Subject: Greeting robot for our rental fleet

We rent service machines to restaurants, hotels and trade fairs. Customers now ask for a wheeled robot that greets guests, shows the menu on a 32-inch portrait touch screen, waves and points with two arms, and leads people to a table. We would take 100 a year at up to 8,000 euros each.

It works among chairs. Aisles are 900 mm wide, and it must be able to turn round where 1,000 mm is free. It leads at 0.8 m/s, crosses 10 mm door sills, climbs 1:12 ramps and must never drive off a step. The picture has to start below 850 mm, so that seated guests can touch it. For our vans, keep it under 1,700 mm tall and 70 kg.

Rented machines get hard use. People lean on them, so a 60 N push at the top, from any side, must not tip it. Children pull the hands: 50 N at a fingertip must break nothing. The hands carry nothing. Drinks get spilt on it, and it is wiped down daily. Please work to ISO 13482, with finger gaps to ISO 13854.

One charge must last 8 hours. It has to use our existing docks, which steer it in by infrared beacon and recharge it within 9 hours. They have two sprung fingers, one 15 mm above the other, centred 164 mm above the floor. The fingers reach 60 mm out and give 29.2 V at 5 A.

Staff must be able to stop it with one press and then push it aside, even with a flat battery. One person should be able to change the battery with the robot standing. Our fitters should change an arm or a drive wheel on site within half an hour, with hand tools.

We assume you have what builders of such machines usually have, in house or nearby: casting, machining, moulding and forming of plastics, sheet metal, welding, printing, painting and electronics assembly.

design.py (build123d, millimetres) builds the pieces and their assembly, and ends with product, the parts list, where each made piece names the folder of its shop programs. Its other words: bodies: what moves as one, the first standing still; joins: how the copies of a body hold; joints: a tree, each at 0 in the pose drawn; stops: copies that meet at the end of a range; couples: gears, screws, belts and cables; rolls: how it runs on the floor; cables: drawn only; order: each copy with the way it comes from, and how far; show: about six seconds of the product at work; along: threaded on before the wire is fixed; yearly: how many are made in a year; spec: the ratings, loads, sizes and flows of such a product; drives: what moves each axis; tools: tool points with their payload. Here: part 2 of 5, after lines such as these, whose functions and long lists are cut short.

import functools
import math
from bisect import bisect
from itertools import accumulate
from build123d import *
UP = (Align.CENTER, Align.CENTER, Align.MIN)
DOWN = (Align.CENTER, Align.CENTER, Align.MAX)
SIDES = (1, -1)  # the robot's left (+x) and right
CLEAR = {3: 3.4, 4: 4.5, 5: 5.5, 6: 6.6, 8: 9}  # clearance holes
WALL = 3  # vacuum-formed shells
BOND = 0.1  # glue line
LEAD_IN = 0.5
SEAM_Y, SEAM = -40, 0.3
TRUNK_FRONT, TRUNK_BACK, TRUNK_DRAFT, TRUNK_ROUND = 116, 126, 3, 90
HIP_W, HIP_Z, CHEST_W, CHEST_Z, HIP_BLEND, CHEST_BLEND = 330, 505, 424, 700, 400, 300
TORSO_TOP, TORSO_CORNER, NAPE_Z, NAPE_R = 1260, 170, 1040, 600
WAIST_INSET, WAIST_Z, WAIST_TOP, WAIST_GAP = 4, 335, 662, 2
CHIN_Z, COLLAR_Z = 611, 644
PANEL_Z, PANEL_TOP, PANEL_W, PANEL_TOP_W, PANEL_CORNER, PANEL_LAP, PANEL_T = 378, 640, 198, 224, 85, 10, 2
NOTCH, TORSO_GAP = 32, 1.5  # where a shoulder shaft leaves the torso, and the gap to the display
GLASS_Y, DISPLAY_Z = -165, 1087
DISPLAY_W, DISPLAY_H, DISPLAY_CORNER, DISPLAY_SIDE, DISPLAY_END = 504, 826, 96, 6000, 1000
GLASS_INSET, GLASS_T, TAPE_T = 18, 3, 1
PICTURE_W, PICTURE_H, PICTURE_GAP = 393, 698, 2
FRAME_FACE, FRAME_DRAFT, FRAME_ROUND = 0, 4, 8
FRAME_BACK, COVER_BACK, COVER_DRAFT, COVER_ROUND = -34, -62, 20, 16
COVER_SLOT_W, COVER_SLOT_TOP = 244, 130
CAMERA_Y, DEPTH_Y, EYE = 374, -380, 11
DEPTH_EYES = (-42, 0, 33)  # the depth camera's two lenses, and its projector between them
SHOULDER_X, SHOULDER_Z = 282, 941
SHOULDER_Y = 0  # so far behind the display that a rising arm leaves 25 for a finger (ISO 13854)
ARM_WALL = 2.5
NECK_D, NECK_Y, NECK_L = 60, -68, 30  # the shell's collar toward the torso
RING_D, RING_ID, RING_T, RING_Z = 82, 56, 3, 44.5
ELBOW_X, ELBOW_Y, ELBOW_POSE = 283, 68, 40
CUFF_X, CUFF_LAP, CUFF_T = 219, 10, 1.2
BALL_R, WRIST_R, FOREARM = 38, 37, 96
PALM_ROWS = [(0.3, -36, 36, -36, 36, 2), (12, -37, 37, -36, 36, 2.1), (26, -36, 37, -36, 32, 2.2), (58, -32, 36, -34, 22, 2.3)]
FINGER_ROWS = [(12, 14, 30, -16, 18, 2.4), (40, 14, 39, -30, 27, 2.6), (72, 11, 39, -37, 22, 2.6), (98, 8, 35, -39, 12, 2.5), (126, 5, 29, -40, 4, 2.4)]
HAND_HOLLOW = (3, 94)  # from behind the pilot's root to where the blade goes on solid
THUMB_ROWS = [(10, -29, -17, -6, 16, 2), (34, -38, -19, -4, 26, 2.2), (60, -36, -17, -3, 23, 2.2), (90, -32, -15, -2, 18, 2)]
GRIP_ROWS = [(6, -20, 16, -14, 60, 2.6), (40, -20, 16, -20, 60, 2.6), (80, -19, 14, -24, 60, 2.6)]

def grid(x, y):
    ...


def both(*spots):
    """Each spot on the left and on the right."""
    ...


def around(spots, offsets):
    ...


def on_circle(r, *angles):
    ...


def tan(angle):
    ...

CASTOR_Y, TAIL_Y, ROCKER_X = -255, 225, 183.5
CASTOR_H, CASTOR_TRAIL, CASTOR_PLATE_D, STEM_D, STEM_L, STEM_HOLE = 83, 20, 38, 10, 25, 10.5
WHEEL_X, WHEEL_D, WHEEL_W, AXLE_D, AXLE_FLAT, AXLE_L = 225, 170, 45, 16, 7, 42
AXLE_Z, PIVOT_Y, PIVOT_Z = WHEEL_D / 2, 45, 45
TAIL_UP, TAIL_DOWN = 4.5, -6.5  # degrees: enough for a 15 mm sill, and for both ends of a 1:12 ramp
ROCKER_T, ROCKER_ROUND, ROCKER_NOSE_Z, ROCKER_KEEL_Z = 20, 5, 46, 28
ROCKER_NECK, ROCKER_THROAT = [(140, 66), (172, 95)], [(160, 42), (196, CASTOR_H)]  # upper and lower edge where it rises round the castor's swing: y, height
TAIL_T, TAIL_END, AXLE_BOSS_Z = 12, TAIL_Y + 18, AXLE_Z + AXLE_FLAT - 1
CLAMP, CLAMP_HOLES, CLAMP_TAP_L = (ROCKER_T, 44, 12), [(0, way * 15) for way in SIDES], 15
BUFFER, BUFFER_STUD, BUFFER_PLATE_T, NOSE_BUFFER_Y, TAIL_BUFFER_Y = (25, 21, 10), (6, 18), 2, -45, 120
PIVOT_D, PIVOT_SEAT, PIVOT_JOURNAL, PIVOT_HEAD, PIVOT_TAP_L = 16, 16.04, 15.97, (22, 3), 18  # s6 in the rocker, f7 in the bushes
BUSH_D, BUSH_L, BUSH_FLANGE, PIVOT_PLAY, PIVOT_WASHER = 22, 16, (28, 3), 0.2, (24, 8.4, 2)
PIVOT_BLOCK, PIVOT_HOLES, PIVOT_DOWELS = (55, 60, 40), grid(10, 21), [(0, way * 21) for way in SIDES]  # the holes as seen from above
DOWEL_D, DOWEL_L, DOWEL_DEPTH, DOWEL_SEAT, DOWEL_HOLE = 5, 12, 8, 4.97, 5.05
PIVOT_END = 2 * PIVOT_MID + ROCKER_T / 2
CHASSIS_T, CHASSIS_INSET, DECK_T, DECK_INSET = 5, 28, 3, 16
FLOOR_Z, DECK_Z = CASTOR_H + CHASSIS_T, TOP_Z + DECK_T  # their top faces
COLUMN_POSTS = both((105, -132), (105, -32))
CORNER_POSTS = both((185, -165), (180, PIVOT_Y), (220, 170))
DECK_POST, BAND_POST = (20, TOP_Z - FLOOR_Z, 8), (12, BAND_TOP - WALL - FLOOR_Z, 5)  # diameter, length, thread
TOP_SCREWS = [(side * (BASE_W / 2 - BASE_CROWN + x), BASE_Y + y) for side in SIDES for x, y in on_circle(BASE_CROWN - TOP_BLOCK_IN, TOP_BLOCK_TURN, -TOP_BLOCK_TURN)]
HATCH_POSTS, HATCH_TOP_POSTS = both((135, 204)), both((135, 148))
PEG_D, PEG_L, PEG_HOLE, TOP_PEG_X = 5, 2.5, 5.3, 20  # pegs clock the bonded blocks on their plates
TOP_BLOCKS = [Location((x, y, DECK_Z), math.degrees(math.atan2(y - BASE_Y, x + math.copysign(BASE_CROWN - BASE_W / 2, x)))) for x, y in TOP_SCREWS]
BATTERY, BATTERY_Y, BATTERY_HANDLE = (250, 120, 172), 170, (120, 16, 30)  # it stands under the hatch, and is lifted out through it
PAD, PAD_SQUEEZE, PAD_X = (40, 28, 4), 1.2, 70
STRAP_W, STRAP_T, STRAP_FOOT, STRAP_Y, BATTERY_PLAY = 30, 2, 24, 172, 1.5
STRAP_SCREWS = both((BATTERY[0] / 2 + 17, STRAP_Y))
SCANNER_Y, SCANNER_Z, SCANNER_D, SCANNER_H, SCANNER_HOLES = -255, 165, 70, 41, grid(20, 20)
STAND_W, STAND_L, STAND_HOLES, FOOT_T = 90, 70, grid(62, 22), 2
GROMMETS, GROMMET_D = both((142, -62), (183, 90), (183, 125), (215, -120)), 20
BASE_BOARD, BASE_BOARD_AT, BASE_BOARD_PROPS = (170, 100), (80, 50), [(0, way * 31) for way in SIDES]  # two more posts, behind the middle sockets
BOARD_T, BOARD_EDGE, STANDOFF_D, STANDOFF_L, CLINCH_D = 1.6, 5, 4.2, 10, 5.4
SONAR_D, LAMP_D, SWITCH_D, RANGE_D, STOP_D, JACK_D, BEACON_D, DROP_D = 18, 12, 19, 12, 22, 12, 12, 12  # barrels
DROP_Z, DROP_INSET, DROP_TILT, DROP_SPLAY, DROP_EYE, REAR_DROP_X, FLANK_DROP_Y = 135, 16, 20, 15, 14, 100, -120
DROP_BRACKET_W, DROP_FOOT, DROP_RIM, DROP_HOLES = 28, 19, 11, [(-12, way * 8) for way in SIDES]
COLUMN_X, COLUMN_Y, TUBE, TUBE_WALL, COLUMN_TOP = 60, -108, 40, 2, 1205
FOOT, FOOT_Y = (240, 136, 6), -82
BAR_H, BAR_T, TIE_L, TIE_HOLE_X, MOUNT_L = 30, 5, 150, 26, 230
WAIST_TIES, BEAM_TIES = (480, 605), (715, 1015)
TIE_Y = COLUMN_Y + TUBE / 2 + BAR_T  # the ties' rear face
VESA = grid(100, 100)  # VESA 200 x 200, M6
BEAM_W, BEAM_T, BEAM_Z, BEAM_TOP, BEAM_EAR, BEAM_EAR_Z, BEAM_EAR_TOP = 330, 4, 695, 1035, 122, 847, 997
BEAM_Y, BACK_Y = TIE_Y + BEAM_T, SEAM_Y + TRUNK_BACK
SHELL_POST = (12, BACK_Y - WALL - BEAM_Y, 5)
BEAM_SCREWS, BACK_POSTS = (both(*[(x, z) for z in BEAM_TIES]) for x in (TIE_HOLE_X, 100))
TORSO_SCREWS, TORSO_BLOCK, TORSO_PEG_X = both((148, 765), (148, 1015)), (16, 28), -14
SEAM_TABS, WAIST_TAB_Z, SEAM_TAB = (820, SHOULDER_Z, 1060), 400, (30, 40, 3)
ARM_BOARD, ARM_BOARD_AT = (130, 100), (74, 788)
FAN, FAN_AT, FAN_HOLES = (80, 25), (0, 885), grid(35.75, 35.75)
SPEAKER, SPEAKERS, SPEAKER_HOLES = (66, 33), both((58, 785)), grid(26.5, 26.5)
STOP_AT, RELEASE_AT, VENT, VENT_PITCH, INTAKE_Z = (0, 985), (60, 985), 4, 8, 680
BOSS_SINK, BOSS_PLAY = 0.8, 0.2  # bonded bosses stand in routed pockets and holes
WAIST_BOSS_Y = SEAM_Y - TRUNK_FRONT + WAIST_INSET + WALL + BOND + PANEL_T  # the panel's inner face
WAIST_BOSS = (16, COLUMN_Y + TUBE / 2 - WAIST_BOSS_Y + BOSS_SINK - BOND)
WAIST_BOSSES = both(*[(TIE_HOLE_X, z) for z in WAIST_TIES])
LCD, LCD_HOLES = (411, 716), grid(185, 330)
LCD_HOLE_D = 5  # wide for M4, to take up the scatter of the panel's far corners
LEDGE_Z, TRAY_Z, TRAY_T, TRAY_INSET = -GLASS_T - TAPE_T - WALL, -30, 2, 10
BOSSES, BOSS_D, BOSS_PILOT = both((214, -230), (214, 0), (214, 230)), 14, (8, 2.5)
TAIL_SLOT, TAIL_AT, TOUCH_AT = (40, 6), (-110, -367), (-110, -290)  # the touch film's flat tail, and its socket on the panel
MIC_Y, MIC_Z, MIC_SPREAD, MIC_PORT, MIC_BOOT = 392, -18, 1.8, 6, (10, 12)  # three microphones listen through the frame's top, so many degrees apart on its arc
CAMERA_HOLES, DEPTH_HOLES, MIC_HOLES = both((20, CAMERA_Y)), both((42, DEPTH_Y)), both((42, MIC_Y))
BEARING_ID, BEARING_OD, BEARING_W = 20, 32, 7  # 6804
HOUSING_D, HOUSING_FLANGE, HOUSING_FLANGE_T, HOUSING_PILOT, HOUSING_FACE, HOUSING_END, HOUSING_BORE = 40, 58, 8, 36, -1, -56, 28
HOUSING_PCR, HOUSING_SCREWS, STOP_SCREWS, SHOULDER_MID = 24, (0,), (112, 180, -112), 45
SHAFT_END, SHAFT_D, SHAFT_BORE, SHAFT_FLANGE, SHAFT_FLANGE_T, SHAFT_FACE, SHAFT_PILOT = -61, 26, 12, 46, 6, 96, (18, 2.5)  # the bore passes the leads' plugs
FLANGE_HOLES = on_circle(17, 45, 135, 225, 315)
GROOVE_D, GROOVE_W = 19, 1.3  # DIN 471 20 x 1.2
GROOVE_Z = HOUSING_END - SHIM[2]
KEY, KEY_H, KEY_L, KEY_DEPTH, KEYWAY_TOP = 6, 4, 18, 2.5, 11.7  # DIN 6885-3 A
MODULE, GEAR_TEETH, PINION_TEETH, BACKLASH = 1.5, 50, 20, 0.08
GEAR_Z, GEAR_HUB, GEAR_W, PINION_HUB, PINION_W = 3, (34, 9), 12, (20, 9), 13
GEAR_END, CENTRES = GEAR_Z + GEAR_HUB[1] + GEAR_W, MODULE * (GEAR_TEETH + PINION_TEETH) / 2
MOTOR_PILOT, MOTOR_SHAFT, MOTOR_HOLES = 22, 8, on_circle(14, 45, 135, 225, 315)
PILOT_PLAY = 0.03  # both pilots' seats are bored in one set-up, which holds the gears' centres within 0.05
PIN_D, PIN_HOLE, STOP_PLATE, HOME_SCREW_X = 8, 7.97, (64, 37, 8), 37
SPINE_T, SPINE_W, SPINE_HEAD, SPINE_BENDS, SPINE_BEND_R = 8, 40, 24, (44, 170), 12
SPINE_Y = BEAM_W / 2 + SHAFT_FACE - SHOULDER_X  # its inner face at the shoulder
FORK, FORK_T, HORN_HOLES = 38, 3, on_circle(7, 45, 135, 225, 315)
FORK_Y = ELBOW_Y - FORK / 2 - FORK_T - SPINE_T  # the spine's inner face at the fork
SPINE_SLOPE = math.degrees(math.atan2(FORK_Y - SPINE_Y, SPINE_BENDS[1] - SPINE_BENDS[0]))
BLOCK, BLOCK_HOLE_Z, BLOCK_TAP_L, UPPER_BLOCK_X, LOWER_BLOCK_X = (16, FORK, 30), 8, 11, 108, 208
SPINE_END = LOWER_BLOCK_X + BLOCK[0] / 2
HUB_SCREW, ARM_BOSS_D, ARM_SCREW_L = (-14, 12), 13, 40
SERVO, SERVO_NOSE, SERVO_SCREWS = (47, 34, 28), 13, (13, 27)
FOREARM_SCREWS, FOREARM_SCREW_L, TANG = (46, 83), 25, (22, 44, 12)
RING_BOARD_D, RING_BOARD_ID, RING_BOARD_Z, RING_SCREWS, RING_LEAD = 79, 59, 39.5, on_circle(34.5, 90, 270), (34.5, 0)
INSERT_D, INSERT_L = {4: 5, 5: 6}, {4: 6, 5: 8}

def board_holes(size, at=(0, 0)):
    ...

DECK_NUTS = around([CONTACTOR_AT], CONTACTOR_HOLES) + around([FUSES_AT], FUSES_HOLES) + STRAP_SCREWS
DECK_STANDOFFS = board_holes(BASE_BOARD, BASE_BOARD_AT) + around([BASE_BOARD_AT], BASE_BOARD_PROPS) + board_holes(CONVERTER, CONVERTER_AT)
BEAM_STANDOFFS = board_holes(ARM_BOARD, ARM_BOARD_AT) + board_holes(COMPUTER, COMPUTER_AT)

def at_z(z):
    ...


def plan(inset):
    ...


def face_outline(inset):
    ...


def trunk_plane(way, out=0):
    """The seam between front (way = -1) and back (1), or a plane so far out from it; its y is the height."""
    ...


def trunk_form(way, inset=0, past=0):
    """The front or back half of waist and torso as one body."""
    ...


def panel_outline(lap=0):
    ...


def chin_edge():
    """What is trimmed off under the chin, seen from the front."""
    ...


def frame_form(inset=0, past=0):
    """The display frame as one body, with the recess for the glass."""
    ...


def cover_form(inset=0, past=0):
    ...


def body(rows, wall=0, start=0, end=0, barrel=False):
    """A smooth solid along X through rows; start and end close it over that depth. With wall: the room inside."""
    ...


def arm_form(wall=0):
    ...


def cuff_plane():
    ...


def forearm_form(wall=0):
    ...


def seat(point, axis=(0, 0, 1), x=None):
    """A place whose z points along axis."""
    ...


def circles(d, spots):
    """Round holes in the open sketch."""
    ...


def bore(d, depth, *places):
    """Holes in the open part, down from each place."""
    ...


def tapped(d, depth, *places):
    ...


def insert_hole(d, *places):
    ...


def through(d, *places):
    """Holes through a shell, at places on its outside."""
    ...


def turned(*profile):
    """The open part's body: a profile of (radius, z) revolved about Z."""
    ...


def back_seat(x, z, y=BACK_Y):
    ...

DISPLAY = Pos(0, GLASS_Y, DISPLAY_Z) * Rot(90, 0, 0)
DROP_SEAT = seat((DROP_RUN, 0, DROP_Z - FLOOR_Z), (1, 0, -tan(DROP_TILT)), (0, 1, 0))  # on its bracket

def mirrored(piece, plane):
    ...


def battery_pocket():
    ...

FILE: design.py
def make_deck():
    with BuildPart() as deck:
        with BuildSketch():
            add(plan(DECK_INSET))
            circles(CLEAR[8], COLUMN_POSTS + CORNER_POSTS)
            circles(CLEAR[5], TOP_SCREWS + HATCH_POSTS + HATCH_TOP_POSTS)
            circles(PEG_HOLE, [tuple((block * Pos(TOP_PEG_X, 0)).position)[:2] for block in TOP_BLOCKS])
            add(battery_pocket(), mode=Mode.SUBTRACT)
            circles(CLINCH_D, DECK_NUTS)
            circles(GROMMET_D, GROMMETS)
            circles(STANDOFF_D, DECK_STANDOFFS)
            with Locations(*both((235, 0))):  # to let air up
                RectangleRounded(60, 110, 15, mode=Mode.SUBTRACT)
        extrude(amount=DECK_T)
    return deck.part


def post(d, length, thread):
    """A round post, tapped at both ends."""
    with BuildPart() as bar:
        Cylinder(d / 2, length, align=UP)
        chamfer(bar.edges().filter_by(GeomType.CIRCLE), LEAD_IN)
        tapped(thread, 2.5 * thread, Pos(0, 0, length), Rot(180, 0, 0))
    return bar.part


def make_deck_post():
    return post(*DECK_POST)


def make_band_post():
    return post(*BAND_POST)


def make_shell_post():
    return post(*SHELL_POST)


def landing(y, swing):
    """Rear and front end of the rocker's edge that lies flat on the buffer at y, once it has swung so far."""
    pivot = Vector(PIVOT_Y, PIVOT_Z)
    return [pivot + (Vector(y + way * BUFFER[0] / 2, CASTOR_H - BUFFER[2]) - pivot).rotate(Axis.Z, -swing) for way in SIDES]


def rocker_outline():
    """Seen from the left: x runs to the rear from the axle, y up from the floor."""
    half, nose = CLAMP[1] / 2, landing(NOSE_BUFFER_Y, TAIL_DOWN)
    under = [(nose[1].X, ROCKER_NOSE_Z), (PIVOT_Y - half, ROCKER_KEEL_Z), (PIVOT_Y + half, ROCKER_KEEL_Z), *ROCKER_THROAT, (TAIL_END, CASTOR_H)]
    roots = [(half, ROCKER_NECK[0][1]), (-half, nose[0].Y)]  # of the axle's boss
    over = [(TAIL_END, CASTOR_H + TAIL_T), *ROCKER_NECK[::-1], *landing(TAIL_BUFFER_Y, TAIL_UP), roots[0], (half, AXLE_BOSS_Z), (-half, AXLE_BOSS_Z), roots[1], *nose]
    with BuildSketch() as outline:
        Polygon(*under, *over, align=None)
        fillet([outline.vertices().sort_by_distance(corner)[0] for corner in roots + ROCKER_NECK + ROCKER_THROAT], ROCKER_ROUND)
    return outline.sketch


CLAMP_TAPS = [seat((y, AXLE_BOSS_Z, ROCKER_T / 2), (0, 1, 0)) for _, y in CLAMP_HOLES]
STEM_SEAT = seat((TAIL_Y, CASTOR_H + TAIL_T, ROCKER_T / 2), (0, 1, 0))


def make_rocker():
    """The hub motor's axle lies in the slot ahead of the pivot, and the rear castor hangs under the tail."""
    with BuildPart() as rocker:
        with BuildSketch():
            add(rocker_outline())
            with Locations((0, AXLE_Z + AXLE_D / 2)):
                SlotCenterToCenter(AXLE_D, AXLE_D, rotation=90, mode=Mode.SUBTRACT)
            circles(PIVOT_D, [(PIVOT_Y, PIVOT_Z)])
        extrude(amount=ROCKER_T)
        chamfer([e for e in rocker.edges().filter_by(GeomType.CIRCLE) if e.is_closed], LEAD_IN)
        tapped(6, CLAMP_TAP_L, *CLAMP_TAPS)
        bore(STEM_HOLE, TAIL_T, STEM_SEAT)
    return rocker.part


def make_axle_clamp():
    """Bears on the axle's flat, and stays clear of the rocker."""
    with BuildPart() as clamp:
        Box(*CLAMP, align=DOWN)
        bore(CLEAR[6], CLAMP[2], *CLAMP_HOLES)
    return clamp.part


def pivot_profile():
    """The pivot pin's outside, from its inner end: (radius, z)."""
    journal, seat_r, head, c, face = PIVOT_JOURNAL / 2, PIVOT_SEAT / 2, PIVOT_HEAD[0] / 2, LEAD_IN, ROCKER_T / 2
    return [(journal - c, PIVOT_END), (journal, PIVOT_END + c), (journal, -face), (seat_r, c - face), (seat_r, face), (head, face), (head, face + PIVOT_HEAD[1] - c), (head - c, face + PIVOT_HEAD[1])]


def make_pivot_pin():
    outside = pivot_profile()
    with BuildPart() as pivot:
        turned((0, PIVOT_END), *outside, (0, outside[-1][1]))
        tapped(8, PIVOT_TAP_L, seat((0, 0, PIVOT_END), (0, 0, -1)))
    return pivot.part


def on_block(points):
    """Places on the pivot block's top, which lies under the chassis."""
    return [seat((CASTOR_H - PIVOT_Z, y, x), (1, 0, 0)) for x, y in points]


def make_pivot_block():
    height, _, width = PIVOT_BLOCK
    with BuildPart() as block:
        with Locations((CASTOR_H - PIVOT_Z - height / 2, 0, 0)):
            Box(*PIVOT_BLOCK)
        bore(BUSH_D, width, (0, 0, width / 2))
        chamfer(block.edges().filter_by(GeomType.CIRCLE), LEAD_IN)
        bore(CLEAR[6], height, *on_block(PIVOT_HOLES))
        bore(DOWEL_SEAT, DOWEL_DEPTH, *on_block(PIVOT_DOWELS))
    return block.part


def strip(points, t, width, radius):
    """Sheet bent along a middle line in XZ, with that inner radius."""
    with BuildPart() as bent:
        with BuildSketch(Plane.XZ):
            with BuildLine():
                FilletPolyline(*points, radius=radius + t / 2)
                offset(amount=t / 2, kind=Kind.INTERSECTION)
            make_face()
            with Locations(((points[0][0] + points[-1][0]) / 2, 0)):
                Rectangle(points[-1][0] - points[0][0], 1000, mode=Mode.INTERSECT)
        extrude(amount=width / 2, both=True)
    return bent.part


def hat(span, height, width, feet, top=()):
    """A bracket of hat section: span and height are its inside."""
    x, z, t = (span + STRAP_T) / 2, height + STRAP_T / 2, STRAP_T
    with BuildPart() as bracket:
        add(strip([(-x - STRAP_FOOT, t / 2), (-x, t / 2), (-x, z), (x, z), (x, t / 2), (x + STRAP_FOOT, t / 2)], t, width, t))
        bore(feet[0], t, *[(u, v, t) for u, v in feet[1]])
        if top:
            bore(CLEAR[3], t, *[(u, v, height + t) for u, v in top])
    return bracket.part


BATTERY_TOP = CASTOR_H + BATTERY[2]
BATTERY_STRAP, SCANNER_STAND = (BATTERY[0] + BATTERY_PLAY, BATTERY_TOP + PAD[2] - PAD_SQUEEZE - DECK_Z), (STAND_W, SCANNER_Z - CASTOR_H)
DROP_LEAF = (DROP_Z - FLOOR_Z - STRAP_T / 2) / math.cos(math.radians(DROP_TILT)) + STRAP_T / 2 * tan(DROP_TILT) + DROP_RIM
DROP_LINE = [(-DROP_FOOT, STRAP_T / 2), *around([(0, STRAP_T / 2)], [(0, 0), *on_circle(DROP_LEAF, 90 - DROP_TILT)])]


def make_battery_strap():
    return hat(*BATTERY_STRAP, STRAP_W, (CLEAR[4], both((STRAP_SCREWS[0][0], 0))))


def make_drop_bracket():
    """Its leaf leans outward, so that the sensor looks down at the floor ahead."""
    with BuildPart() as bracket:
        with BuildLine(Plane.XZ) as middle:
            FilletPolyline(*DROP_LINE, radius=1.5 * STRAP_T)
        with BuildSketch(Plane.YZ.offset(-DROP_FOOT)):
            with Locations((0, STRAP_T / 2)):
                Rectangle(DROP_BRACKET_W, STRAP_T)
        sweep(path=middle.line)
        bore(CLEAR[3], STRAP_T, *[(x, y, STRAP_T) for x, y in DROP_HOLES])
        through(DROP_D + 0.3, DROP_SEAT)
    return bracket.part


def make_scanner_stand():
    return hat(*SCANNER_STAND, STAND_L, (CLEAR[4], STAND_HOLES), SCANNER_HOLES)


# ---- Column: MIG welded in a jig, then coated


def make_column_foot():
    with BuildPart() as foot:
        with BuildSketch():
            RectangleRounded(*FOOT[:2], 12)
            circles(CLEAR[8], [(x, y - FOOT_Y) for x, y in COLUMN_POSTS])
            circles(16, both((COLUMN_X, COLUMN_Y - FOOT_Y)))  # drains
        extrude(amount=FOOT[2])
    return foot.part


TUBE_L, TUBE_R = COLUMN_TOP - DECK_Z - FOOT[2], 4


def make_column_tube():
    with BuildPart() as tube:
        with BuildSketch():
            RectangleRounded(TUBE, TUBE, TUBE_R)
            RectangleRounded(TUBE - 2 * TUBE_WALL, TUBE - 2 * TUBE_WALL, TUBE_R - TUBE_WALL, mode=Mode.SUBTRACT)
        extrude(amount=TUBE_L)
    return tube.part


def bar(length, d, spots):
    with BuildPart() as flat:
        with BuildSketch():
            RectangleRounded(length, BAR_H, 4)
            circles(d, spots)
        extrude(amount=BAR_T)
    return flat.part


def make_waist_tie():
    return bar(TIE_L, CLEAR[5], [(0, 0), *both((TIE_HOLE_X, 0))])


def make_beam_tie():
    return bar(TIE_L, 5, both((TIE_HOLE_X, 0)))


def make_display_mount():
    return bar(MOUNT_L, CLEAR[6], both((VESA[0][0], 0)))


# ---- Waist and torso


def between(z0, z1):
    with Locations((0, 0, z0)):
        Box(2 * CHEST_W, 2 * CHEST_W, z1 - z0, align=UP, mode=Mode.INTERSECT)


def make_waist_front():
    with BuildPart() as waist:
        add(trunk_form(-1, WAIST_INSET))
        add(trunk_form(-1, WAIST_INSET + WALL, 1), mode=Mode.SUBTRACT)
        between(WAIST_Z, WAIST_TOP)
        extrude(trunk_plane(-1) * panel_outline(), amount=TRUNK_FRONT, mode=Mode.SUBTRACT)
    return waist.part


def make_waist_back():
    with BuildPart() as waist:
        add(trunk_form(1, WAIST_INSET))
        add(trunk_form(1, WAIST_INSET + WALL, 1), mode=Mode.SUBTRACT)
        between(WAIST_Z, WAIST_TOP)
        through(CLEAR[5], *[back_seat(0, z, BACK_Y - WAIST_INSET) for z in WAIST_TIES])
    return waist.part


PANEL_INSET = WAIST_INSET + WALL + BOND


def make_waist_panel():
    with BuildPart() as panel:
        add(trunk_form(-1, PANEL_INSET))
        add(trunk_form(-1, PANEL_INSET + PANEL_T, 1), mode=Mode.SUBTRACT)
        extrude(trunk_plane(-1) * panel_outline(PANEL_LAP), amount=TRUNK_FRONT, mode=Mode.INTERSECT)
        bore(WAIST_BOSS[0] + BOSS_PLAY, BOSS_SINK, *[back_seat(x, z, WAIST_BOSS_Y) for x, z in WAIST_BOSSES])
    return panel.part


def boss(d, length, thread, pilot=None):
    with BuildPart() as peg:
        Cylinder(d / 2, length, align=UP)
        if pilot:
            Cylinder(pilot[0] / 2, pilot[1], align=DOWN)
        insert_hole(thread, (0, 0, length))
    return peg.part


def make_waist_boss():
    return boss(*WAIST_BOSS, 5)


def make_torso_front():
    """The chin under the display, and the torso's sides behind it."""
    with BuildPart() as torso:
        add(trunk_form(-1))
        add(trunk_form(-1, WALL, 1), mode=Mode.SUBTRACT)
        extrude(trunk_plane(-1, -1) * chin_edge(), amount=2 * TRUNK_FRONT, mode=Mode.SUBTRACT)
        extrude(DISPLAY * (at_z(COVER_BACK - TORSO_GAP) * face_outline(-TORSO_GAP)), amount=-2 * COVER_BACK, mode=Mode.SUBTRACT)
    return torso.part


def grille(x, z, d):
    """Slots across a round opening: middle and length of each."""
    rows = [VENT_PITCH * k for k in range(-5, 6) if abs(VENT_PITCH * k) < d / 2 - VENT]
    return [(x, z + h, 2 * round(math.sqrt(d * d / 4 - h * h))) for h in rows]


BACK_VENTS = grille(*FAN_AT, FAN[0] - 8) + [slot for x, z in SPEAKERS for slot in grille(x, z, SPEAKER[0] - 12)] + [(x, INTAKE_Z + k * VENT_PITCH, 70) for x in (-42, 42) for k in (-1, 0, 1)]
NOTCH_DEPTH = SHOULDER_Y - SEAM_Y + NOTCH / 2
BACK_HOLES = {CLEAR[5]: BACK_POSTS, CLEAR[4]: around([FAN_AT], FAN_HOLES), CLEAR[3]: around(SPEAKERS, SPEAKER_HOLES), SWITCH_D + 0.2: [RELEASE_AT], STOP_D + 0.3: [STOP_AT]}


def make_torso_back():
    with BuildPart() as torso:
        add(trunk_form(1))
        add(trunk_form(1, WALL, 1), mode=Mode.SUBTRACT)
        between(COLLAR_Z, 2 * TORSO_TOP)
        with Locations(*[(side * CHEST_W / 2, SEAM_Y, SHOULDER_Z) for side in SIDES]):  # slots for the shoulder shafts; seam tabs close their mouths
            Box(40, 2 * NOTCH_DEPTH, NOTCH, mode=Mode.SUBTRACT)
        with BuildSketch(trunk_plane(1, TRUNK_BACK)):
            for x, z, length in BACK_VENTS:
                with Locations((x, z)):
                    SlotOverall(length, VENT)
            for d, spots in BACK_HOLES.items():
                with Locations(*[(-x, z) for x, z in spots]):  # seen from behind
                    Circle(d / 2)
        extrude(amount=2 * WALL, both=True, mode=Mode.SUBTRACT)
    return torso.part


def make_torso_block():
    """Screwed to the beam first, then bonded inside the torso's side; z points back, x outward from its screw."""
    (x, z), (depth, height) = TORSO_SCREWS[2], TORSO_BLOCK
    with BuildPart() as block:
        with BuildSketch():
            Polygon((TORSO_PEG_X - 5, -9), (9, -9), (36, -height / 2), (70, -height / 2), (70, height / 2), (36, height / 2), (9, 9), (TORSO_PEG_X - 5, 9), align=None)
        extrude(amount=-depth)
        add(seat((x, TIE_Y, z), (0, 1, 0), (1, 0, 0)).inverse() * trunk_form(-1, WALL + BOND), mode=Mode.INTERSECT)
        insert_hole(5, (0, 0, 0))
        with Locations((TORSO_PEG_X, 0, 0)):
            Cone(PEG_D / 2, PEG_D / 2 - 0.2, PEG_L, align=UP)
    return block.part


def make_seam_tab():
    """Bonded inside a front half, it lines up the back half; x points outward."""
    (length, height, t), fall = SEAM_TAB, SEAM_TAB[0] / 2 * tan(TRUNK_DRAFT)
    with BuildPart() as tab:
        with BuildSketch():
            Polygon((0, 0), (-fall, length / 2), (-fall - t, length / 2), (-fall - t, -length / 2), (-fall, -length / 2), align=None)
        extrude(amount=height / 2, both=True)
    return tab.part


def drive_frame(side):
    return seat((side * BEAM_W / 2, SHOULDER_Y, SHOULDER_Z), (side, 0, 0), (0, 0, 1))


def housing_frame(side):
    """Turned to the middle of the shoulder's travel."""
    return drive_frame(side) * Rot(0, 0, -side * SHOULDER_MID)


def make_shoulder_beam():
    """A plate for the boards, with two ears bent back for the shoulder drives."""
    edge, x, y = BEAM_W / 2 - BEAM_T, (BEAM_W - BEAM_T) / 2, TIE_Y + BEAM_T / 2
    with BuildPart() as beam:
        with BuildSketch(Plane.XZ.offset(-BEAM_Y)):
            with Locations((0, (BEAM_Z + BEAM_TOP) / 2)):
                RectangleRounded(2 * edge, BEAM_TOP - BEAM_Z, 8)
            with Locations(*both((edge, (BEAM_EAR_Z + BEAM_EAR_TOP) / 2))):  # bend reliefs
                RectangleRounded(5 * BEAM_T, BEAM_EAR_TOP - BEAM_EAR_Z + 3 * BEAM_T, 2, mode=Mode.SUBTRACT)
        extrude(amount=BEAM_T)
        with BuildSketch(at_z(BEAM_EAR_Z)):
            with BuildLine():
                FilletPolyline((-x, TIE_Y + BEAM_EAR), (-x, y), (x, y), (x, TIE_Y + BEAM_EAR), radius=1.5 * BEAM_T)
                offset(amount=BEAM_T / 2)
            make_face()
            with Locations((0, TIE_Y)):
                Rectangle(2 * BEAM_W, 2 * BEAM_EAR, mode=Mode.INTERSECT)
        extrude(amount=BEAM_EAR_TOP - BEAM_EAR_Z)
        fillet(beam.edges().filter_by(Axis.X).group_by(Axis.Y)[-1], 12)
        with BuildSketch(Plane.XZ.offset(-BEAM_Y)):
            with Locations((0, SHOULDER_Z - 10)):  # way for the display's leads
                RectangleRounded(110, 110, 15)
            pegs = [(x + TORSO_PEG_X * x / abs(x), z) for x, z in TORSO_SCREWS]
            for d, spots in ((CLEAR[5], BEAM_SCREWS + BACK_POSTS + TORSO_SCREWS), (PEG_HOLE, pegs), (STANDOFF_D, BEAM_STANDOFFS), (14, both((VESA[0][0], DISPLAY_Z - VESA[0][1])))):
                with Locations(*spots):
                    Circle(d / 2)
        extrude(amount=BEAM_T, mode=Mode.SUBTRACT)
        for side in SIDES:
            drive = drive_frame(side)
            bore(HOUSING_PILOT + PILOT_PLAY, BEAM_T, drive)
            bore(CLEAR[4], BEAM_T, *[housing_frame(side) * Pos(u, v, 0) for u, v in on_circle(HOUSING_PCR, *HOUSING_SCREWS, *STOP_SCREWS)])
            bore(MOTOR_PILOT + PILOT_PLAY, BEAM_T, drive * Pos(-CENTRES, 0, 0))
            bore(CLEAR[3], BEAM_T, drive * Pos(HOME_SCREW_X, 0, 0), *[drive * Pos(u - CENTRES, v, 0) for u, v in MOTOR_HOLES])
    return beam.part


# ---- Display

EYES = [(0, CAMERA_Y), *[(x, DEPTH_Y) for x in DEPTH_EYES]]
MIC_SEATS = [
    Location((0, DISPLAY_H / 2 - DISPLAY_END), k * MIC_SPREAD) * seat((0, DISPLAY_END - (MIC_Z - FRAME_BACK) * tan(FRAME_DRAFT), MIC_Z), (0, 1, tan(FRAME_DRAFT))) for k in (-1, 0, 1)
]


def picture_window():
    with BuildSketch() as window:
        RectangleRounded(PICTURE_W + 2 * PICTURE_GAP, PICTURE_H + 2 * PICTURE_GAP, 4)
    return window.sketch


def tail_slot(play=0):
    with BuildSketch() as slot:
        with Locations(TAIL_AT):
            SlotOverall(*[size + 2 * play for size in TAIL_SLOT])
    return slot.sketch


def make_display_frame():
    with BuildPart() as frame:
        add(frame_form())
        add(frame_form(WALL, 1), mode=Mode.SUBTRACT)
        extrude(picture_window(), amount=LEDGE_Z - 1, mode=Mode.SUBTRACT)
        through(EYE, *[(x, y, LEDGE_Z) for x, y in EYES])
        through(MIC_PORT, *MIC_SEATS)
        extrude(tail_slot(), amount=LEDGE_Z - 1, mode=Mode.SUBTRACT)
        through(BOSS_PILOT[0] + BOSS_PLAY, *[(x, y, LEDGE_Z) for x, y in BOSSES])
    return frame.part


def make_glass_tape():
    with BuildPart() as tape:
        with BuildSketch():
            add(face_outline(GLASS_INSET))
            Rectangle(PICTURE_W, PICTURE_H, mode=Mode.SUBTRACT)
            circles(EYE, EYES)
            add(tail_slot(), mode=Mode.SUBTRACT)
        extrude(amount=TAPE_T)
    return tape.part


def cover_slot():
    with BuildSketch() as slot:
        with Locations((0, COVER_SLOT_TOP)):
            RectangleRounded(COVER_SLOT_W, DISPLAY_H, 12, align=(Align.CENTER, Align.MAX))
    return slot.sketch


def make_display_back():
    with BuildPart() as cover:
        add(cover_form())
        add(cover_form(WALL, 1), mode=Mode.SUBTRACT)
        extrude(cover_slot(), amount=2 * COVER_BACK, mode=Mode.SUBTRACT)
        through(CLEAR[4], *[(x, y, COVER_BACK) for x, y in BOSSES])
        bore(BOSS_D + BOSS_PLAY, BOSS_SINK, *[(x, y, COVER_BACK + WALL) for x, y in BOSSES])
    return cover.part


FRAME_BOSS_L, COVER_BOSS_L = LEDGE_Z - BOND - TRAY_Z, TRAY_Z - TRAY_T - COVER_BACK - WALL + BOSS_SINK - BOND


def make_frame_boss():
    return boss(BOSS_D, FRAME_BOSS_L, 4, BOSS_PILOT)


def sleeve(d, hole, length):
    with BuildPart() as tube:
        Cylinder(d / 2, length, align=UP)
        bore(hole, length, (0, 0, length))
    return tube.part


def make_cover_boss():
    return sleeve(BOSS_D, CLEAR[4], COVER_BOSS_L)


def make_display_tray():
    with BuildPart() as tray:
        with BuildSketch():
            add(face_outline(TRAY_INSET))
            RectangleRounded(150, 150, 20, mode=Mode.SUBTRACT)
            with Locations(*grid(95, 225)):
                RectangleRounded(140, 160, 20, mode=Mode.SUBTRACT)
            with Locations((0, CAMERA_Y), (0, DEPTH_Y), (0, MIC_Y)):  # for their plugs
                RectangleRounded(18, 12, 2, mode=Mode.SUBTRACT)
            add(tail_slot(2), mode=Mode.SUBTRACT)
            circles(CLEAR[6], VESA)
            circles(CLEAR[4], BOSSES)
            circles(LCD_HOLE_D, LCD_HOLES)
            circles(CLEAR[3], CAMERA_HOLES + DEPTH_HOLES + MIC_HOLES)
        extrude(amount=TRAY_T)
    return tray.part


# ---- Shoulder drive


# Each bearing is pressed by one ring on the bench, and its other ring slides home by hand: no fitting force passes through the balls
INNER_SEAT, OUTER_SEAT = BEARING_OD - 0.01, BEARING_OD + 0.02  # M7 and G7

def make_bearing_housing():
    flange, c = -BEAM_T - HOUSING_FLANGE_T, LEAD_IN
    with BuildPart() as housing:
        turned(
            (INNER_SEAT / 2 + c, HOUSING_END), (HOUSING_D / 2 - c, HOUSING_END), (HOUSING_D / 2, HOUSING_END + c), (HOUSING_D / 2, flange), (HOUSING_FLANGE / 2, flange),
            (HOUSING_FLANGE / 2, -BEAM_T), (HOUSING_PILOT / 2, -BEAM_T), (HOUSING_PILOT / 2, HOUSING_FACE - c), (HOUSING_PILOT / 2 - c, HOUSING_FACE),
            (OUTER_SEAT / 2 + c, HOUSING_FACE), (OUTER_SEAT / 2, HOUSING_FACE - c), (OUTER_SEAT / 2, HOUSING_FACE - BEARING_W), (HOUSING_BORE / 2, HOUSING_FACE - BEARING_W),
            (HOUSING_BORE / 2, HOUSING_END + BEARING_W), (INNER_SEAT / 2, HOUSING_END + BEARING_W), (INNER_SEAT / 2, HOUSING_END + c),
        )
        bore(4, HOUSING_FLANGE_T, *[(x, y, -BEAM_T) for x, y in on_circle(HOUSING_PCR, *HOUSING_SCREWS, *STOP_SCREWS)])
    return housing.part


KEY_Z, JOURNAL, GEAR_BORE = (GEAR_Z + GEAR_END) / 2, BEARING_ID + 0.01, BEARING_ID + 0.04  # k6, and F7 to slide on
SLIDE_JOURNAL, JOURNAL_Z = BEARING_ID - 0.02, HOUSING_FACE - BEARING_W - 1  # g6, from the inner end to the outer bearing


def shaft_profile():
    """The shoulder shaft's outside, from its inner end: (radius, z)."""
    r, c, flange, tip = JOURNAL / 2, LEAD_IN, SHAFT_FACE - SHAFT_FLANGE_T, SHAFT_FACE + SHAFT_PILOT[1]
    return [
        (SLIDE_JOURNAL / 2 - c, SHAFT_END), (SLIDE_JOURNAL / 2, SHAFT_END + c), (SLIDE_JOURNAL / 2, JOURNAL_Z - c), (r, JOURNAL_Z),
        (r, GEAR_END), (SHAFT_D / 2, GEAR_END), (SHAFT_D / 2, flange), (SHAFT_FLANGE / 2, flange),
        (SHAFT_FLANGE / 2, SHAFT_FACE), (SHAFT_PILOT[0] / 2, SHAFT_FACE), (SHAFT_PILOT[0] / 2, tip - c), (SHAFT_PILOT[0] / 2 - c, tip),
    ]


def make_shoulder_shaft():
    outside = shaft_profile()
    with BuildPart() as shaft:
        turned((SHAFT_BORE / 2, outside[0][1]), *outside, (SHAFT_BORE / 2, outside[-1][1]))
        with BuildSketch(at_z(GROOVE_Z - GROOVE_W)):
            Circle(BEARING_ID)
            Circle(GROOVE_D / 2, mode=Mode.SUBTRACT)
        extrude(amount=GROOVE_W, mode=Mode.SUBTRACT)
        with BuildSketch(Plane.YZ.offset(BEARING_ID / 2 - KEY_DEPTH)):
            with Locations((0, KEY_Z)):
                SlotOverall(KEY_L, KEY, rotation=90)
        extrude(amount=KEY, mode=Mode.SUBTRACT)
        bore(4, SHAFT_FLANGE_T, *[(x, y, SHAFT_FACE) for x, y in FLANGE_HOLES])
    return shaft.part


def teeth(count):
    """An involute spur gear's outline, with a tooth on +x."""
    pitch = MODULE * count / 2
    base, tip, root = pitch * math.cos(math.radians(20)), pitch + MODULE, pitch - 1.25 * MODULE

    def half(r):
        roll = math.acos(min(base / r, 1))
        return math.degrees((math.pi * MODULE / 2 - BACKLASH) / (2 * pitch) + tan(20) - math.radians(20) - math.tan(roll) + roll)

    radii = [root + (tip - root) * k / 5 for k in range(6)]
    with BuildSketch() as gear:
        with BuildLine():
            for k in range(count):
                turn = 360 * k / count
                up, down = ([on_circle(r, turn + way * half(r))[0] for r in radii] for way in (-1, 1))
                Spline(*up)
                RadiusArc(up[-1], down[-1], -tip)
                Spline(*reversed(down))
                RadiusArc(down[0], on_circle(root, turn + 360 / count - half(root))[0], -root)
        make_face()
    return gear.sketch


def make_shoulder_gear():
    length = GEAR_HUB[1] + GEAR_W
    with BuildPart() as gear:
        Cylinder(GEAR_HUB[0] / 2, GEAR_HUB[1], align=UP)
        extrude(at_z(GEAR_HUB[1]) * teeth(GEAR_TEETH), amount=GEAR_W)
        bore(GEAR_BORE, length, (0, 0, length))
        chamfer([e for e in gear.edges().filter_by(GeomType.CIRCLE) if e.radius < BEARING_ID / 2 + 0.1], LEAD_IN)
        Box(KEYWAY_TOP, KEY, length, align=(Align.MIN, Align.CENTER, Align.MIN), mode=Mode.SUBTRACT)
        bore(PIN_HOLE, GEAR_W, (HOUSING_PCR, 0, length))
    return gear.part


def make_pinion():
    length = PINION_HUB[1] + PINION_W
    with BuildPart() as pinion:
        Cylinder(PINION_HUB[0] / 2, PINION_HUB[1], align=UP)
        extrude(at_z(PINION_HUB[1]) * teeth(PINION_TEETH), amount=PINION_W)
        bore(MOTOR_SHAFT, length, (0, 0, length))
        bore(5, PINION_HUB[0] / 2, seat((-PINION_HUB[0] / 2, 0, PINION_HUB[1] / 2), (-1, 0, 0)))
    return pinion.part


GEAR_SPACER = (23.5, BEARING_ID + 0.1, GEAR_Z - HOUSING_FACE)


def make_gear_spacer():
    return sleeve(*GEAR_SPACER)


def make_stop_plate():
    """Half a ring, whose ends the gear's pin meets five degrees beyond the shoulder's range."""
    outer, inner, t = STOP_PLATE
    with BuildPart() as plate:
        with BuildSketch():
            Circle(outer / 2)
            Circle(inner / 2, mode=Mode.SUBTRACT)
            split(bisect_by=Plane.YZ, keep=Keep.BOTTOM)
            circles(CLEAR[4], on_circle(HOUSING_PCR, *STOP_SCREWS))
        extrude(amount=t)
    return plate.part


# ---- Arms

UPPER_BLOCK = Pos(UPPER_BLOCK_X, SPINE_Y + SPINE_T / 2 + (UPPER_BLOCK_X - SPINE_BENDS[0]) * tan(SPINE_SLOPE), 0) * Rot(0, 0, SPINE_SLOPE) * Pos(0, SPINE_T / 2, 0)
LOWER_BLOCK = Pos(LOWER_BLOCK_X, ELBOW_Y - FORK / 2, 0)
ARM_SCREWS = [(*HUB_SCREW, 0), *[(*tuple((place * Pos(0, FORK / 2, 0)).position)[:2], BLOCK[2] / 2) for place in (UPPER_BLOCK, LOWER_BLOCK)]]  # x, y, and where the bosses end


BLOCK_TAPS = [seat((0, y, way * BLOCK_HOLE_Z), (0, out, 0)) for y, out in ((0, -1), (FORK, 1)) for way in SIDES]
SPINE_LINE = [(x, y + SPINE_T / 2) for x, y in ((-SPINE_HEAD - 1, SPINE_Y), (SPINE_BENDS[0], SPINE_Y), (SPINE_BENDS[1], FORK_Y), (SPINE_END, FORK_Y))]
SPINE_HOLES = [  # on its inner face: for the shaft's flange, the upper block and the lower one
    *[seat((x, SPINE_Y, z), (0, -1, 0)) for x, z in FLANGE_HOLES],
    *[block * tap * Pos(0, 0, t) for block, t in ((UPPER_BLOCK, SPINE_T), (LOWER_BLOCK, SPINE_T + FORK_T)) for tap in BLOCK_TAPS[:2]],
]


def make_spine():
    with BuildPart() as spine:
        add(Rot(-90, 0, 0) * strip(SPINE_LINE, SPINE_T, 2 * SPINE_W, SPINE_BEND_R))
        with BuildSketch(Plane.XZ):
            Rectangle(SPINE_END, SPINE_W, align=(Align.MIN, Align.CENTER))
            Circle(SPINE_HEAD)
            circles(SHAFT_PILOT[0] + 0.5, [(0, 0)])
        extrude(amount=2 * ELBOW_Y, both=True, mode=Mode.INTERSECT)
        bore(CLEAR[4], SPINE_T, *SPINE_HOLES)
    return spine.part


def make_fork_plate():
    """From the lower block down to the elbow: its neck sweeps back, to stay hidden in the cuff."""
    start, half = SPINE_END - BLOCK[0], SPINE_W / 2
    with BuildPart() as plate:
        with BuildSketch() as outline:
            Polygon((start, -half), *[(ELBOW_X + x, z) for x, z in ((-52, -half), (-38, -25), (-21, -25), (8, -8), (-4, 10), (-25, -8), (-37, -8), (-56, half))], (start, half), align=None)
            fillet([v for v in outline.vertices() if start + 1 < v.X < ELBOW_X - 10], 5)
            with Locations((ELBOW_X, 0)):
                Circle(12)
            circles(CLEAR[3], around([(ELBOW_X, 0)], HORN_HOLES))
            circles(CLEAR[4], [(LOWER_BLOCK_X, way * BLOCK_HOLE_Z) for way in SIDES])
        extrude(amount=FORK_T, dir=(0, 0, 1))
    return plate.part


def make_spine_block():
    with BuildPart() as block:
        Box(*BLOCK, align=(Align.CENTER, Align.MIN, Align.CENTER))
        tapped(4, BLOCK_TAP_L, *BLOCK_TAPS)
        bore(CLEAR[4], BLOCK[2], (0, FORK / 2, BLOCK[2] / 2))
    return block.part


def shell_bosses(way, screws, length, clip):
    """Bosses of the open half shell: inserts in the front (way = 1), seats for the screws in the back."""
    with BuildPart() as bosses:
        for x, y, z in screws:
            with Locations(seat((x, y, way * z), (0, 0, way))):
                Cylinder(ARM_BOSS_D / 2, 60, align=UP)
        add(clip, mode=Mode.INTERSECT)
    add(bosses.part)
    for x, y, z in screws:
        if way > 0:
            insert_hole(4, seat((x, y, z), (0, 0, -1)))
        else:
            bore(CLEAR[4], 60, (x, y, 0))
            bore(8, 60, (x, y, z + INSERT_L[4] - length))


def annulus(outer, inner, z0, z1, mode=Mode.ADD):
    with BuildSketch(at_z(z0)) as ring:
        Circle(outer / 2)
        Circle(inner / 2, mode=Mode.SUBTRACT)
    extrude(ring.sketch, amount=z1 - z0, mode=mode)


@functools.cache
def upper_arm(way):
    """The front (way = 1) or back half of the left upper arm."""
    neck = seat((0, NECK_Y, 0), (0, 1, 0))
    with BuildPart() as shell:
        add(arm_form())
        with Locations(neck):
            Cylinder(NECK_D / 2, NECK_L, align=UP)
        add(arm_form(ARM_WALL), mode=Mode.SUBTRACT)
        with Locations(neck * Pos(0, 0, ARM_WALL)):
            Cylinder(NECK_D / 2 - ARM_WALL, NECK_L, align=UP, mode=Mode.SUBTRACT)
        through(SHAFT_D + 4, neck)
        split(bisect_by=cuff_plane(), keep=Keep.BOTTOM)
        split(bisect_by=at_z(way * SEAM / 2), keep=Keep.TOP if way > 0 else Keep.BOTTOM)
        shell_bosses(way, ARM_SCREWS, ARM_SCREW_L, arm_form(ARM_WALL / 2))
        if way > 0:  # the rebate for the cuff, and the groove for the light ring and its board
            with BuildPart(mode=Mode.PRIVATE) as rebate:
                with Locations((CUFF_X - CUFF_LAP, ELBOW_Y, 0)):
                    Box(2 * CUFF_LAP, 4 * BALL_R, 4 * BALL_R, align=(Align.MIN, Align.CENTER, Align.CENTER))
                add(arm_form(CUFF_T + BOND), mode=Mode.SUBTRACT)
            split(bisect_by=Plane.YZ.offset(CUFF_X), keep=Keep.BOTTOM)
            add(rebate.part, mode=Mode.SUBTRACT)
            with BuildPart(mode=Mode.PRIVATE) as cup:
                annulus(RING_D + 5, RING_ID - 5, RING_BOARD_Z - 2.5, 60)
                with Locations(*[(x, y, RING_BOARD_Z) for x, y in RING_SCREWS]):
                    Cylinder(3, 7, align=DOWN)
                add(arm_form(ARM_WALL / 2), mode=Mode.INTERSECT)
            add(cup.part)
            annulus(RING_BOARD_D + 0.8, RING_BOARD_ID - 0.8, RING_BOARD_Z, 60, Mode.SUBTRACT)
            annulus(RING_D + 0.5, RING_ID - 0.5, RING_Z, 60, Mode.SUBTRACT)
            bore(1.7, 7, *[(x, y, RING_BOARD_Z) for x, y in RING_SCREWS])
            bore(8, 7, (*RING_LEAD, RING_BOARD_Z))
    return shell.part


def make_left_arm_front():
    return upper_arm(1)


def make_left_arm_back():
    return upper_arm(-1)


def make_right_arm_front():
    return mirrored(upper_arm(1), Plane.XZ)


def make_right_arm_back():
    return mirrored(upper_arm(-1), Plane.XZ)


def cuff_form(wall=0):
    """The stretch of the upper arm's front that the left cuff covers."""
    with BuildPart() as form:
        add(arm_form(wall))
        split(bisect_by=Plane.YZ.offset(CUFF_X - CUFF_LAP + BOND))
        split(bisect_by=cuff_plane(), keep=Keep.BOTTOM)
        split(bisect_by=at_z(SEAM / 2))
    return form.part


@functools.cache
def make_left_cuff():
    """A lip of 40 Shore A, which folds away from a finger in the crook of the elbow."""
    with BuildPart() as cuff:
        add(cuff_form())
        add(arm_form(CUFF_T), mode=Mode.SUBTRACT)
    return cuff.part


def make_right_cuff():
    return mirrored(make_left_cuff(), Plane.XZ)


def make_light_ring():
    return sleeve(RING_D, RING_ID, RING_T)


FOREARM_BOSSES = [(FOREARM_SCREWS[0], 0, 0), (FOREARM_SCREWS[1], 0, TANG[2] / 2)]
SERVO_SEAT_Z = -SERVO[2] / 2 - 5


def forearm_half(way):
    def fan(y, width, start, end):
        with BuildSketch(Plane.XZ.offset(-y)) as sector:
            Polygon((0, 0), *on_circle(2 * BALL_R, 180 - start, 180 - (start + end) / 2, 180 - end), align=None)
        extrude(sector.sketch, amount=width / 2, both=True, mode=Mode.SUBTRACT)

    with BuildPart() as shell:
        add(forearm_form())
        add(forearm_form(ARM_WALL), mode=Mode.SUBTRACT)
        for side in SIDES:  # slots for the fork
            fan(side * (FORK + FORK_T) / 2, FORK_T + 1.6, -54, 81)
        fan(0, FORK_T + 1.6, -5, 40)  # for the servo's lead, which is laid in before the halves close; no finger fits
        split(bisect_by=at_z(way * SEAM / 2), keep=Keep.TOP if way > 0 else Keep.BOTTOM)
        shell_bosses(way, FOREARM_BOSSES, FOREARM_SCREW_L, forearm_form(ARM_WALL / 2))
        if way < 0:  # the servo's cradle
            with BuildPart(mode=Mode.PRIVATE) as cradle:
                with Locations(*[(x, 0, -SERVO[2] / 2) for x in SERVO_SCREWS]):
                    Cylinder(5.5, BALL_R, align=DOWN)
                with Locations((SERVO_SCREWS[1], 0, -6)):
                    Box(3, SERVO[1] + 8, BALL_R, align=DOWN)
                    Box(3, SERVO[1] + 0.5, SERVO[2] / 2 - 6, align=DOWN, mode=Mode.SUBTRACT)
                add(forearm_form(ARM_WALL / 2), mode=Mode.INTERSECT)
            add(cradle.part)
            bore(CLEAR[3], BALL_R, *[(x, 0, -SERVO[2] / 2) for x in SERVO_SCREWS])
            bore(6.5, BALL_R, *[(x, 0, SERVO_SEAT_Z) for x in SERVO_SCREWS])
    return shell.part


def make_forearm_front():
    return forearm_half(1)


def make_forearm_back():
    return forearm_half(-1)


@functools.cache
def make_left_hand():
    """About the wrist: a scooped palm, a blade of fingers and a thumb."""
    with BuildPart() as hand:
        add(body(PALM_ROWS, end=28))
        add(body(GRIP_ROWS, start=16), mode=Mode.SUBTRACT)
        add(body(FINGER_ROWS, end=24))
        add(body(THUMB_ROWS, end=20))
        wrist = seat((1, 0, 0), (-1, 0, 0), (0, 1, 0))
        with Locations(wrist):  # pilot
            Cylinder(WRIST_R - ARM_WALL - 0.3, 4, align=UP)
        with BuildPart(mode=Mode.PRIVATE) as room:  # hollow, and open at the wrist to let the powder out
            with Locations((-ARM_WALL, 0, 0)):  # set back, so that the wall stays whole where the palm steps in
                add(body(PALM_ROWS, ARM_WALL, end=28))
            add(body(GRIP_ROWS, -ARM_WALL, start=16), mode=Mode.SUBTRACT)
            add(body(FINGER_ROWS, ARM_WALL, end=24))
            for x, keep in zip(HAND_HOLLOW, (Keep.TOP, Keep.BOTTOM)):
                split(bisect_by=Plane.YZ.offset(x), keep=keep)
            with Locations(seat((HAND_HOLLOW[0], 0, 0), (-1, 0, 0), (0, 1, 0))):
                Cylinder(WRIST_R - 2.5 * ARM_WALL, 7, align=UP)
        add(room.part, mode=Mode.SUBTRACT)
        with Locations(wrist * Pos(0, 0, -2)):  # a bar across the wrist carries the tang
            Box(2 * WRIST_R - 4 * ARM_WALL, TANG[2], 6, align=UP)
            Box(TANG[1], TANG[2], TANG[0] + 3, align=UP)
        bore(CLEAR[4], TANG[2], (FOREARM_SCREWS[1] - FOREARM, 0, TANG[2] / 2))
    return hand.part


def make_right_hand():
    return mirrored(make_left_hand(), Plane.XZ)


# ---- Circuit boards, bare


def board(size, props=()):
    with BuildPart() as pcb:
        with BuildSketch():
            RectangleRounded(*size, 3)
            circles(3.2, [*board_holes(size), *props])
        extrude(amount=BOARD_T)
    return pcb.part


def make_base_board():
    return board(BASE_BOARD, BASE_BOARD_PROPS)


def make_arm_board():
    return board(ARM_BOARD)


def make_ring_board():
    with BuildPart() as pcb:
        annulus(RING_BOARD_D, RING_BOARD_ID, 0, BOARD_T)
        bore(2.4, BOARD_T, *[(x, y, BOARD_T) for x, y in RING_SCREWS])
    return pcb.part


# ---- Bought parts

SCREW_HEADS = {  # standard: {thread: (diameter, height, key)}
    "ISO4762": {3: (5.5, 3, 2.5), 4: (7, 4, 3), 5: (8.5, 5, 4), 6: (10, 6, 5), 8: (13, 8, 6)},
    "ISO7380": {3: (5.7, 1.65, 2), 4: (7.6, 2.2, 2.5), 5: (9.5, 2.75, 3), 6: (10.5, 3.3, 4), 8: (14, 4.4, 5)},
}
NUTS = {3: (5.5, 2.4), 4: (7, 3.2), 10: (16, 8.4), 12: (16, 3), 18: (24, 4), 19: (22, 3)}  # ISO 4032 and thin panel nuts: across flats, height
MAIN_SWITCH, SONAR, LAMP, STOP_SWITCH = (22, 2, 28), (22, 2, 26), (15.5, 2, 22), (30, 11, 47)  # bezel, its height, barrel's length
JACK, BEACON, DROP = (16, 3, 20), (15, 2, 18), (15, 2, 20)
CLIP_T, HOME_SWITCH_T, STUD_L, STOP_NUT = 1.2, 4, 16, (29, STOP_D, 6)


def hexagon(flats, z, depth, mode=Mode.ADD):
    with BuildSketch(at_z(z)) as six:
        RegularPolygon(flats / 2, 6, major_radius=False)
    extrude(six.sketch, amount=depth, mode=mode)


@functools.cache
def make_screw(standard, d, length):
    across, height, key = SCREW_HEADS[standard][d]
    with BuildPart() as screw:
        with BuildSketch(Plane.XZ):
            with BuildLine():
                Polyline((0.4 * across if standard == "ISO4762" else 0.6 * key + 0.1, height), (0, height), (0, -length), (0.39 * d, -length), (d / 2, 0.11 * d - length), (d / 2, 0), (across / 2, 0), (across / 2, 0.15 * height))
                if standard == "ISO4762":
                    Polyline((across / 2, 0.15 * height), (across / 2, 0.9 * height), (0.4 * across, height))
                else:
                    RadiusArc((across / 2, 0.15 * height), (0.6 * key + 0.1, height), -0.62 * across)
            make_face()
        revolve(axis=Axis.Z)
        hexagon(key, height, -0.55 * height, Mode.SUBTRACT)
    return screw.part


def make_set_screw(d, length):
    with BuildPart() as screw:
        Cylinder(d / 2, length, align=DOWN)
        chamfer(screw.edges().sort_by(Axis.Z)[0], 0.12 * d)
        hexagon(d / 2, 0, -0.35 * length, Mode.SUBTRACT)
    return screw.part


def make_ring_screw():
    with BuildPart() as screw:
        turned((0, -6.5), (0.2, -6.5), (1.1, -4.74), (1.1, 0), (2.1, 0), (2.1, 1.06), (1.4, 1.83), (0, 1.83))
    return screw.part


@functools.cache
def make_nut(d):
    flats, height = NUTS[d]
    with BuildPart() as nut:
        hexagon(flats, 0, height)
        bore(d, height, (0, 0, height))
    return nut.part


def make_lock_nut(d):
    """ISO 10511, with its nylon ring."""
    flats, height = NUTS[d]
    with BuildPart() as nut:
        hexagon(flats, 0, height)
        with Locations((0, 0, height)):
            Cone(flats / 2 - 0.15, flats / 2 - 0.6, d + 1 - height, align=UP)
        bore(d, d + 1, (0, 0, d + 1))
    return nut.part


def make_clinch_nut():
    with BuildPart() as nut:
        turned((2, -0.9), (CLINCH_D / 2, -0.9), (CLINCH_D / 2, 0), (3.95, 0), (3.95, 2), (2, 2))
    return nut.part


RING_TERMINAL_HOLE = 3.2  # hole in the ring
RING_TERMINAL_B = 5.7  # ring's outer diameter
RING_TERMINAL_T = 0.75  # ring thickness
RING_TERMINAL_F = 5  # from the stud's axis to the sleeve
RING_TERMINAL_H = 10  # sleeve length
RING_TERMINAL_BARREL = 3.3  # barrel's outer diameter; its bore is BARREL - 2 T
RING_TERMINAL_BARRELL = 4.8  # barrel length
RING_TERMINAL_SLEEVE = 4.3  # sleeve diameter before crimping


def make_ring_terminal_terminal():
    with BuildPart() as terminal:
        with BuildSketch():
            Circle(RING_TERMINAL_B / 2)
            with Locations((RING_TERMINAL_F / 2 - 0.1, 0)):
                Rectangle(RING_TERMINAL_F - 0.2, 0.85 * RING_TERMINAL_BARREL)  # the neck, which runs into the barrel
            Circle(RING_TERMINAL_HOLE / 2, mode=Mode.SUBTRACT)
        extrude(amount=RING_TERMINAL_T)
        with BuildSketch(Plane.YZ.offset(RING_TERMINAL_F - 0.8)):
            with Locations((0, RING_TERMINAL_BARREL / 2)):
                Circle(RING_TERMINAL_BARREL / 2)
                Circle(RING_TERMINAL_BARREL / 2 - RING_TERMINAL_T, mode=Mode.SUBTRACT)
        extrude(amount=RING_TERMINAL_BARRELL)
    return terminal.part


def make_ring_terminal_sleeve():
    with BuildPart() as sleeve:
        with BuildSketch(Plane.YZ.offset(RING_TERMINAL_F)):
            with Locations((0, RING_TERMINAL_BARREL / 2)):
                Circle(RING_TERMINAL_SLEEVE / 2)
                Circle(RING_TERMINAL_BARREL / 2 + 0.03, mode=Mode.SUBTRACT)
        extrude(amount=RING_TERMINAL_H)
        fillet(sleeve.edges().filter_by(GeomType.CIRCLE).group_by(Axis.X)[-1].sort_by(SortBy.RADIUS)[-1], 0.2)
    return sleeve.part


P_CLIP_D = 10  # diameter of the cable, pipe or hose that it holds
P_CLIP_W = 12  # width of the steel band
P_CLIP_T = 0.8  # thickness of the band
P_CLIP_LINER = 1.5  # thickness of the rubber under the band
P_CLIP_BEND = 1.5  # inner radius of the upper leg's bend
P_CLIP_HOLE = 5.3  # screw hole
P_CLIP_HX = 13.0  # from the bundle's axis to the screw
P_CLIP_END = 19.0  # from the bundle's axis to the legs' end
P_CLIP_RUN = 5.34  # straight rubber on the lower leg
P_CLIP_ARC = 285  # how far the rubber goes round the loop
P_CLIP_WIDE = 14.4  # width over the rubber


def make_p_clip_band():
    r, b = P_CLIP_D / 2 + P_CLIP_LINER + P_CLIP_T / 2, P_CLIP_BEND + P_CLIP_T / 2  # to the middle of the band: the loop, the upper leg's bend
    zl, zu = r + P_CLIP_T / 2, 1.5 * P_CLIP_T + 0.2
    fall = math.asin((zl - zu - b) / (r + b))
    xb = (r + b) * math.cos(fall)
    deg = math.degrees(fall)
    with BuildPart() as band:
        with BuildLine(Plane.XZ) as path:
            Line((P_CLIP_END, P_CLIP_T / 2), (0, P_CLIP_T / 2))
            CenterArc((0, zl), r, -90, -270 - deg)
            CenterArc((xb, zu + b), b, 180 - deg, 90 + deg)
            Line((xb, zu), (P_CLIP_END, zu))
        with BuildSketch(Plane(origin=(P_CLIP_END, 0, P_CLIP_T / 2), x_dir=(0, 1, 0), z_dir=(-1, 0, 0))):
            Rectangle(P_CLIP_W, P_CLIP_T)
        sweep(path=path.line)
        with Locations((P_CLIP_HX, 0)):
            Cylinder(P_CLIP_HOLE / 2, 10, mode=Mode.SUBTRACT)
        fillet(band.edges().filter_by(Axis.Z).group_by(Axis.X)[-1], 0.4 * P_CLIP_W)  # the legs' rounded ends
    return band.part


def make_p_clip_liner():
    r = P_CLIP_D / 2 + P_CLIP_LINER  # the band's inside
    zl = r + P_CLIP_T
    with BuildPart() as liner:
        with BuildSketch(Plane.YZ) as channel:  # a channel that grips the band's edges
            with Locations((0, (P_CLIP_T + P_CLIP_LINER - 0.8) / 2)):
                Rectangle(P_CLIP_WIDE, P_CLIP_T + P_CLIP_LINER + 0.8)
            with Locations((0, P_CLIP_T / 2)):
                Rectangle(P_CLIP_W + 0.1, P_CLIP_T + 0.1, mode=Mode.SUBTRACT)
            with Locations((0, -0.5)):
                Rectangle(P_CLIP_W - 4, 1.2, mode=Mode.SUBTRACT)
        extrude(amount=P_CLIP_RUN)
        revolve(channel.sketch, axis=Axis((0, 0, zl), (0, 1, 0)), revolution_arc=P_CLIP_ARC)
        split(bisect_by=Plane.XY)  # the screw presses the lips flat on the face below
    return liner.part


def make_battery_pad():
    with BuildPart() as pad:
        Box(*PAD, align=DOWN)
    return pad.part


def make_insert(d):
    with BuildPart() as insert:
        Cylinder(INSERT_D[d] / 2, INSERT_L[d], align=DOWN)
        bore(d, INSERT_L[d], (0, 0, 0))
    return insert.part


def pin(d, length, edge=0):
    with BuildPart() as peg:
        Cylinder(d / 2, length, align=UP)
        if edge:
            chamfer(peg.edges().filter_by(GeomType.CIRCLE), edge)
    return peg.part


def make_bearing_outer():
    with BuildPart() as ring:
        turned((12.1, 0.3), (14.1, 0.3), (14.1, 0), (BEARING_OD / 2, 0), (BEARING_OD / 2, BEARING_W), (14.1, BEARING_W), (14.1, BEARING_W - 0.3), (12.1, BEARING_W - 0.3))
    return ring.part
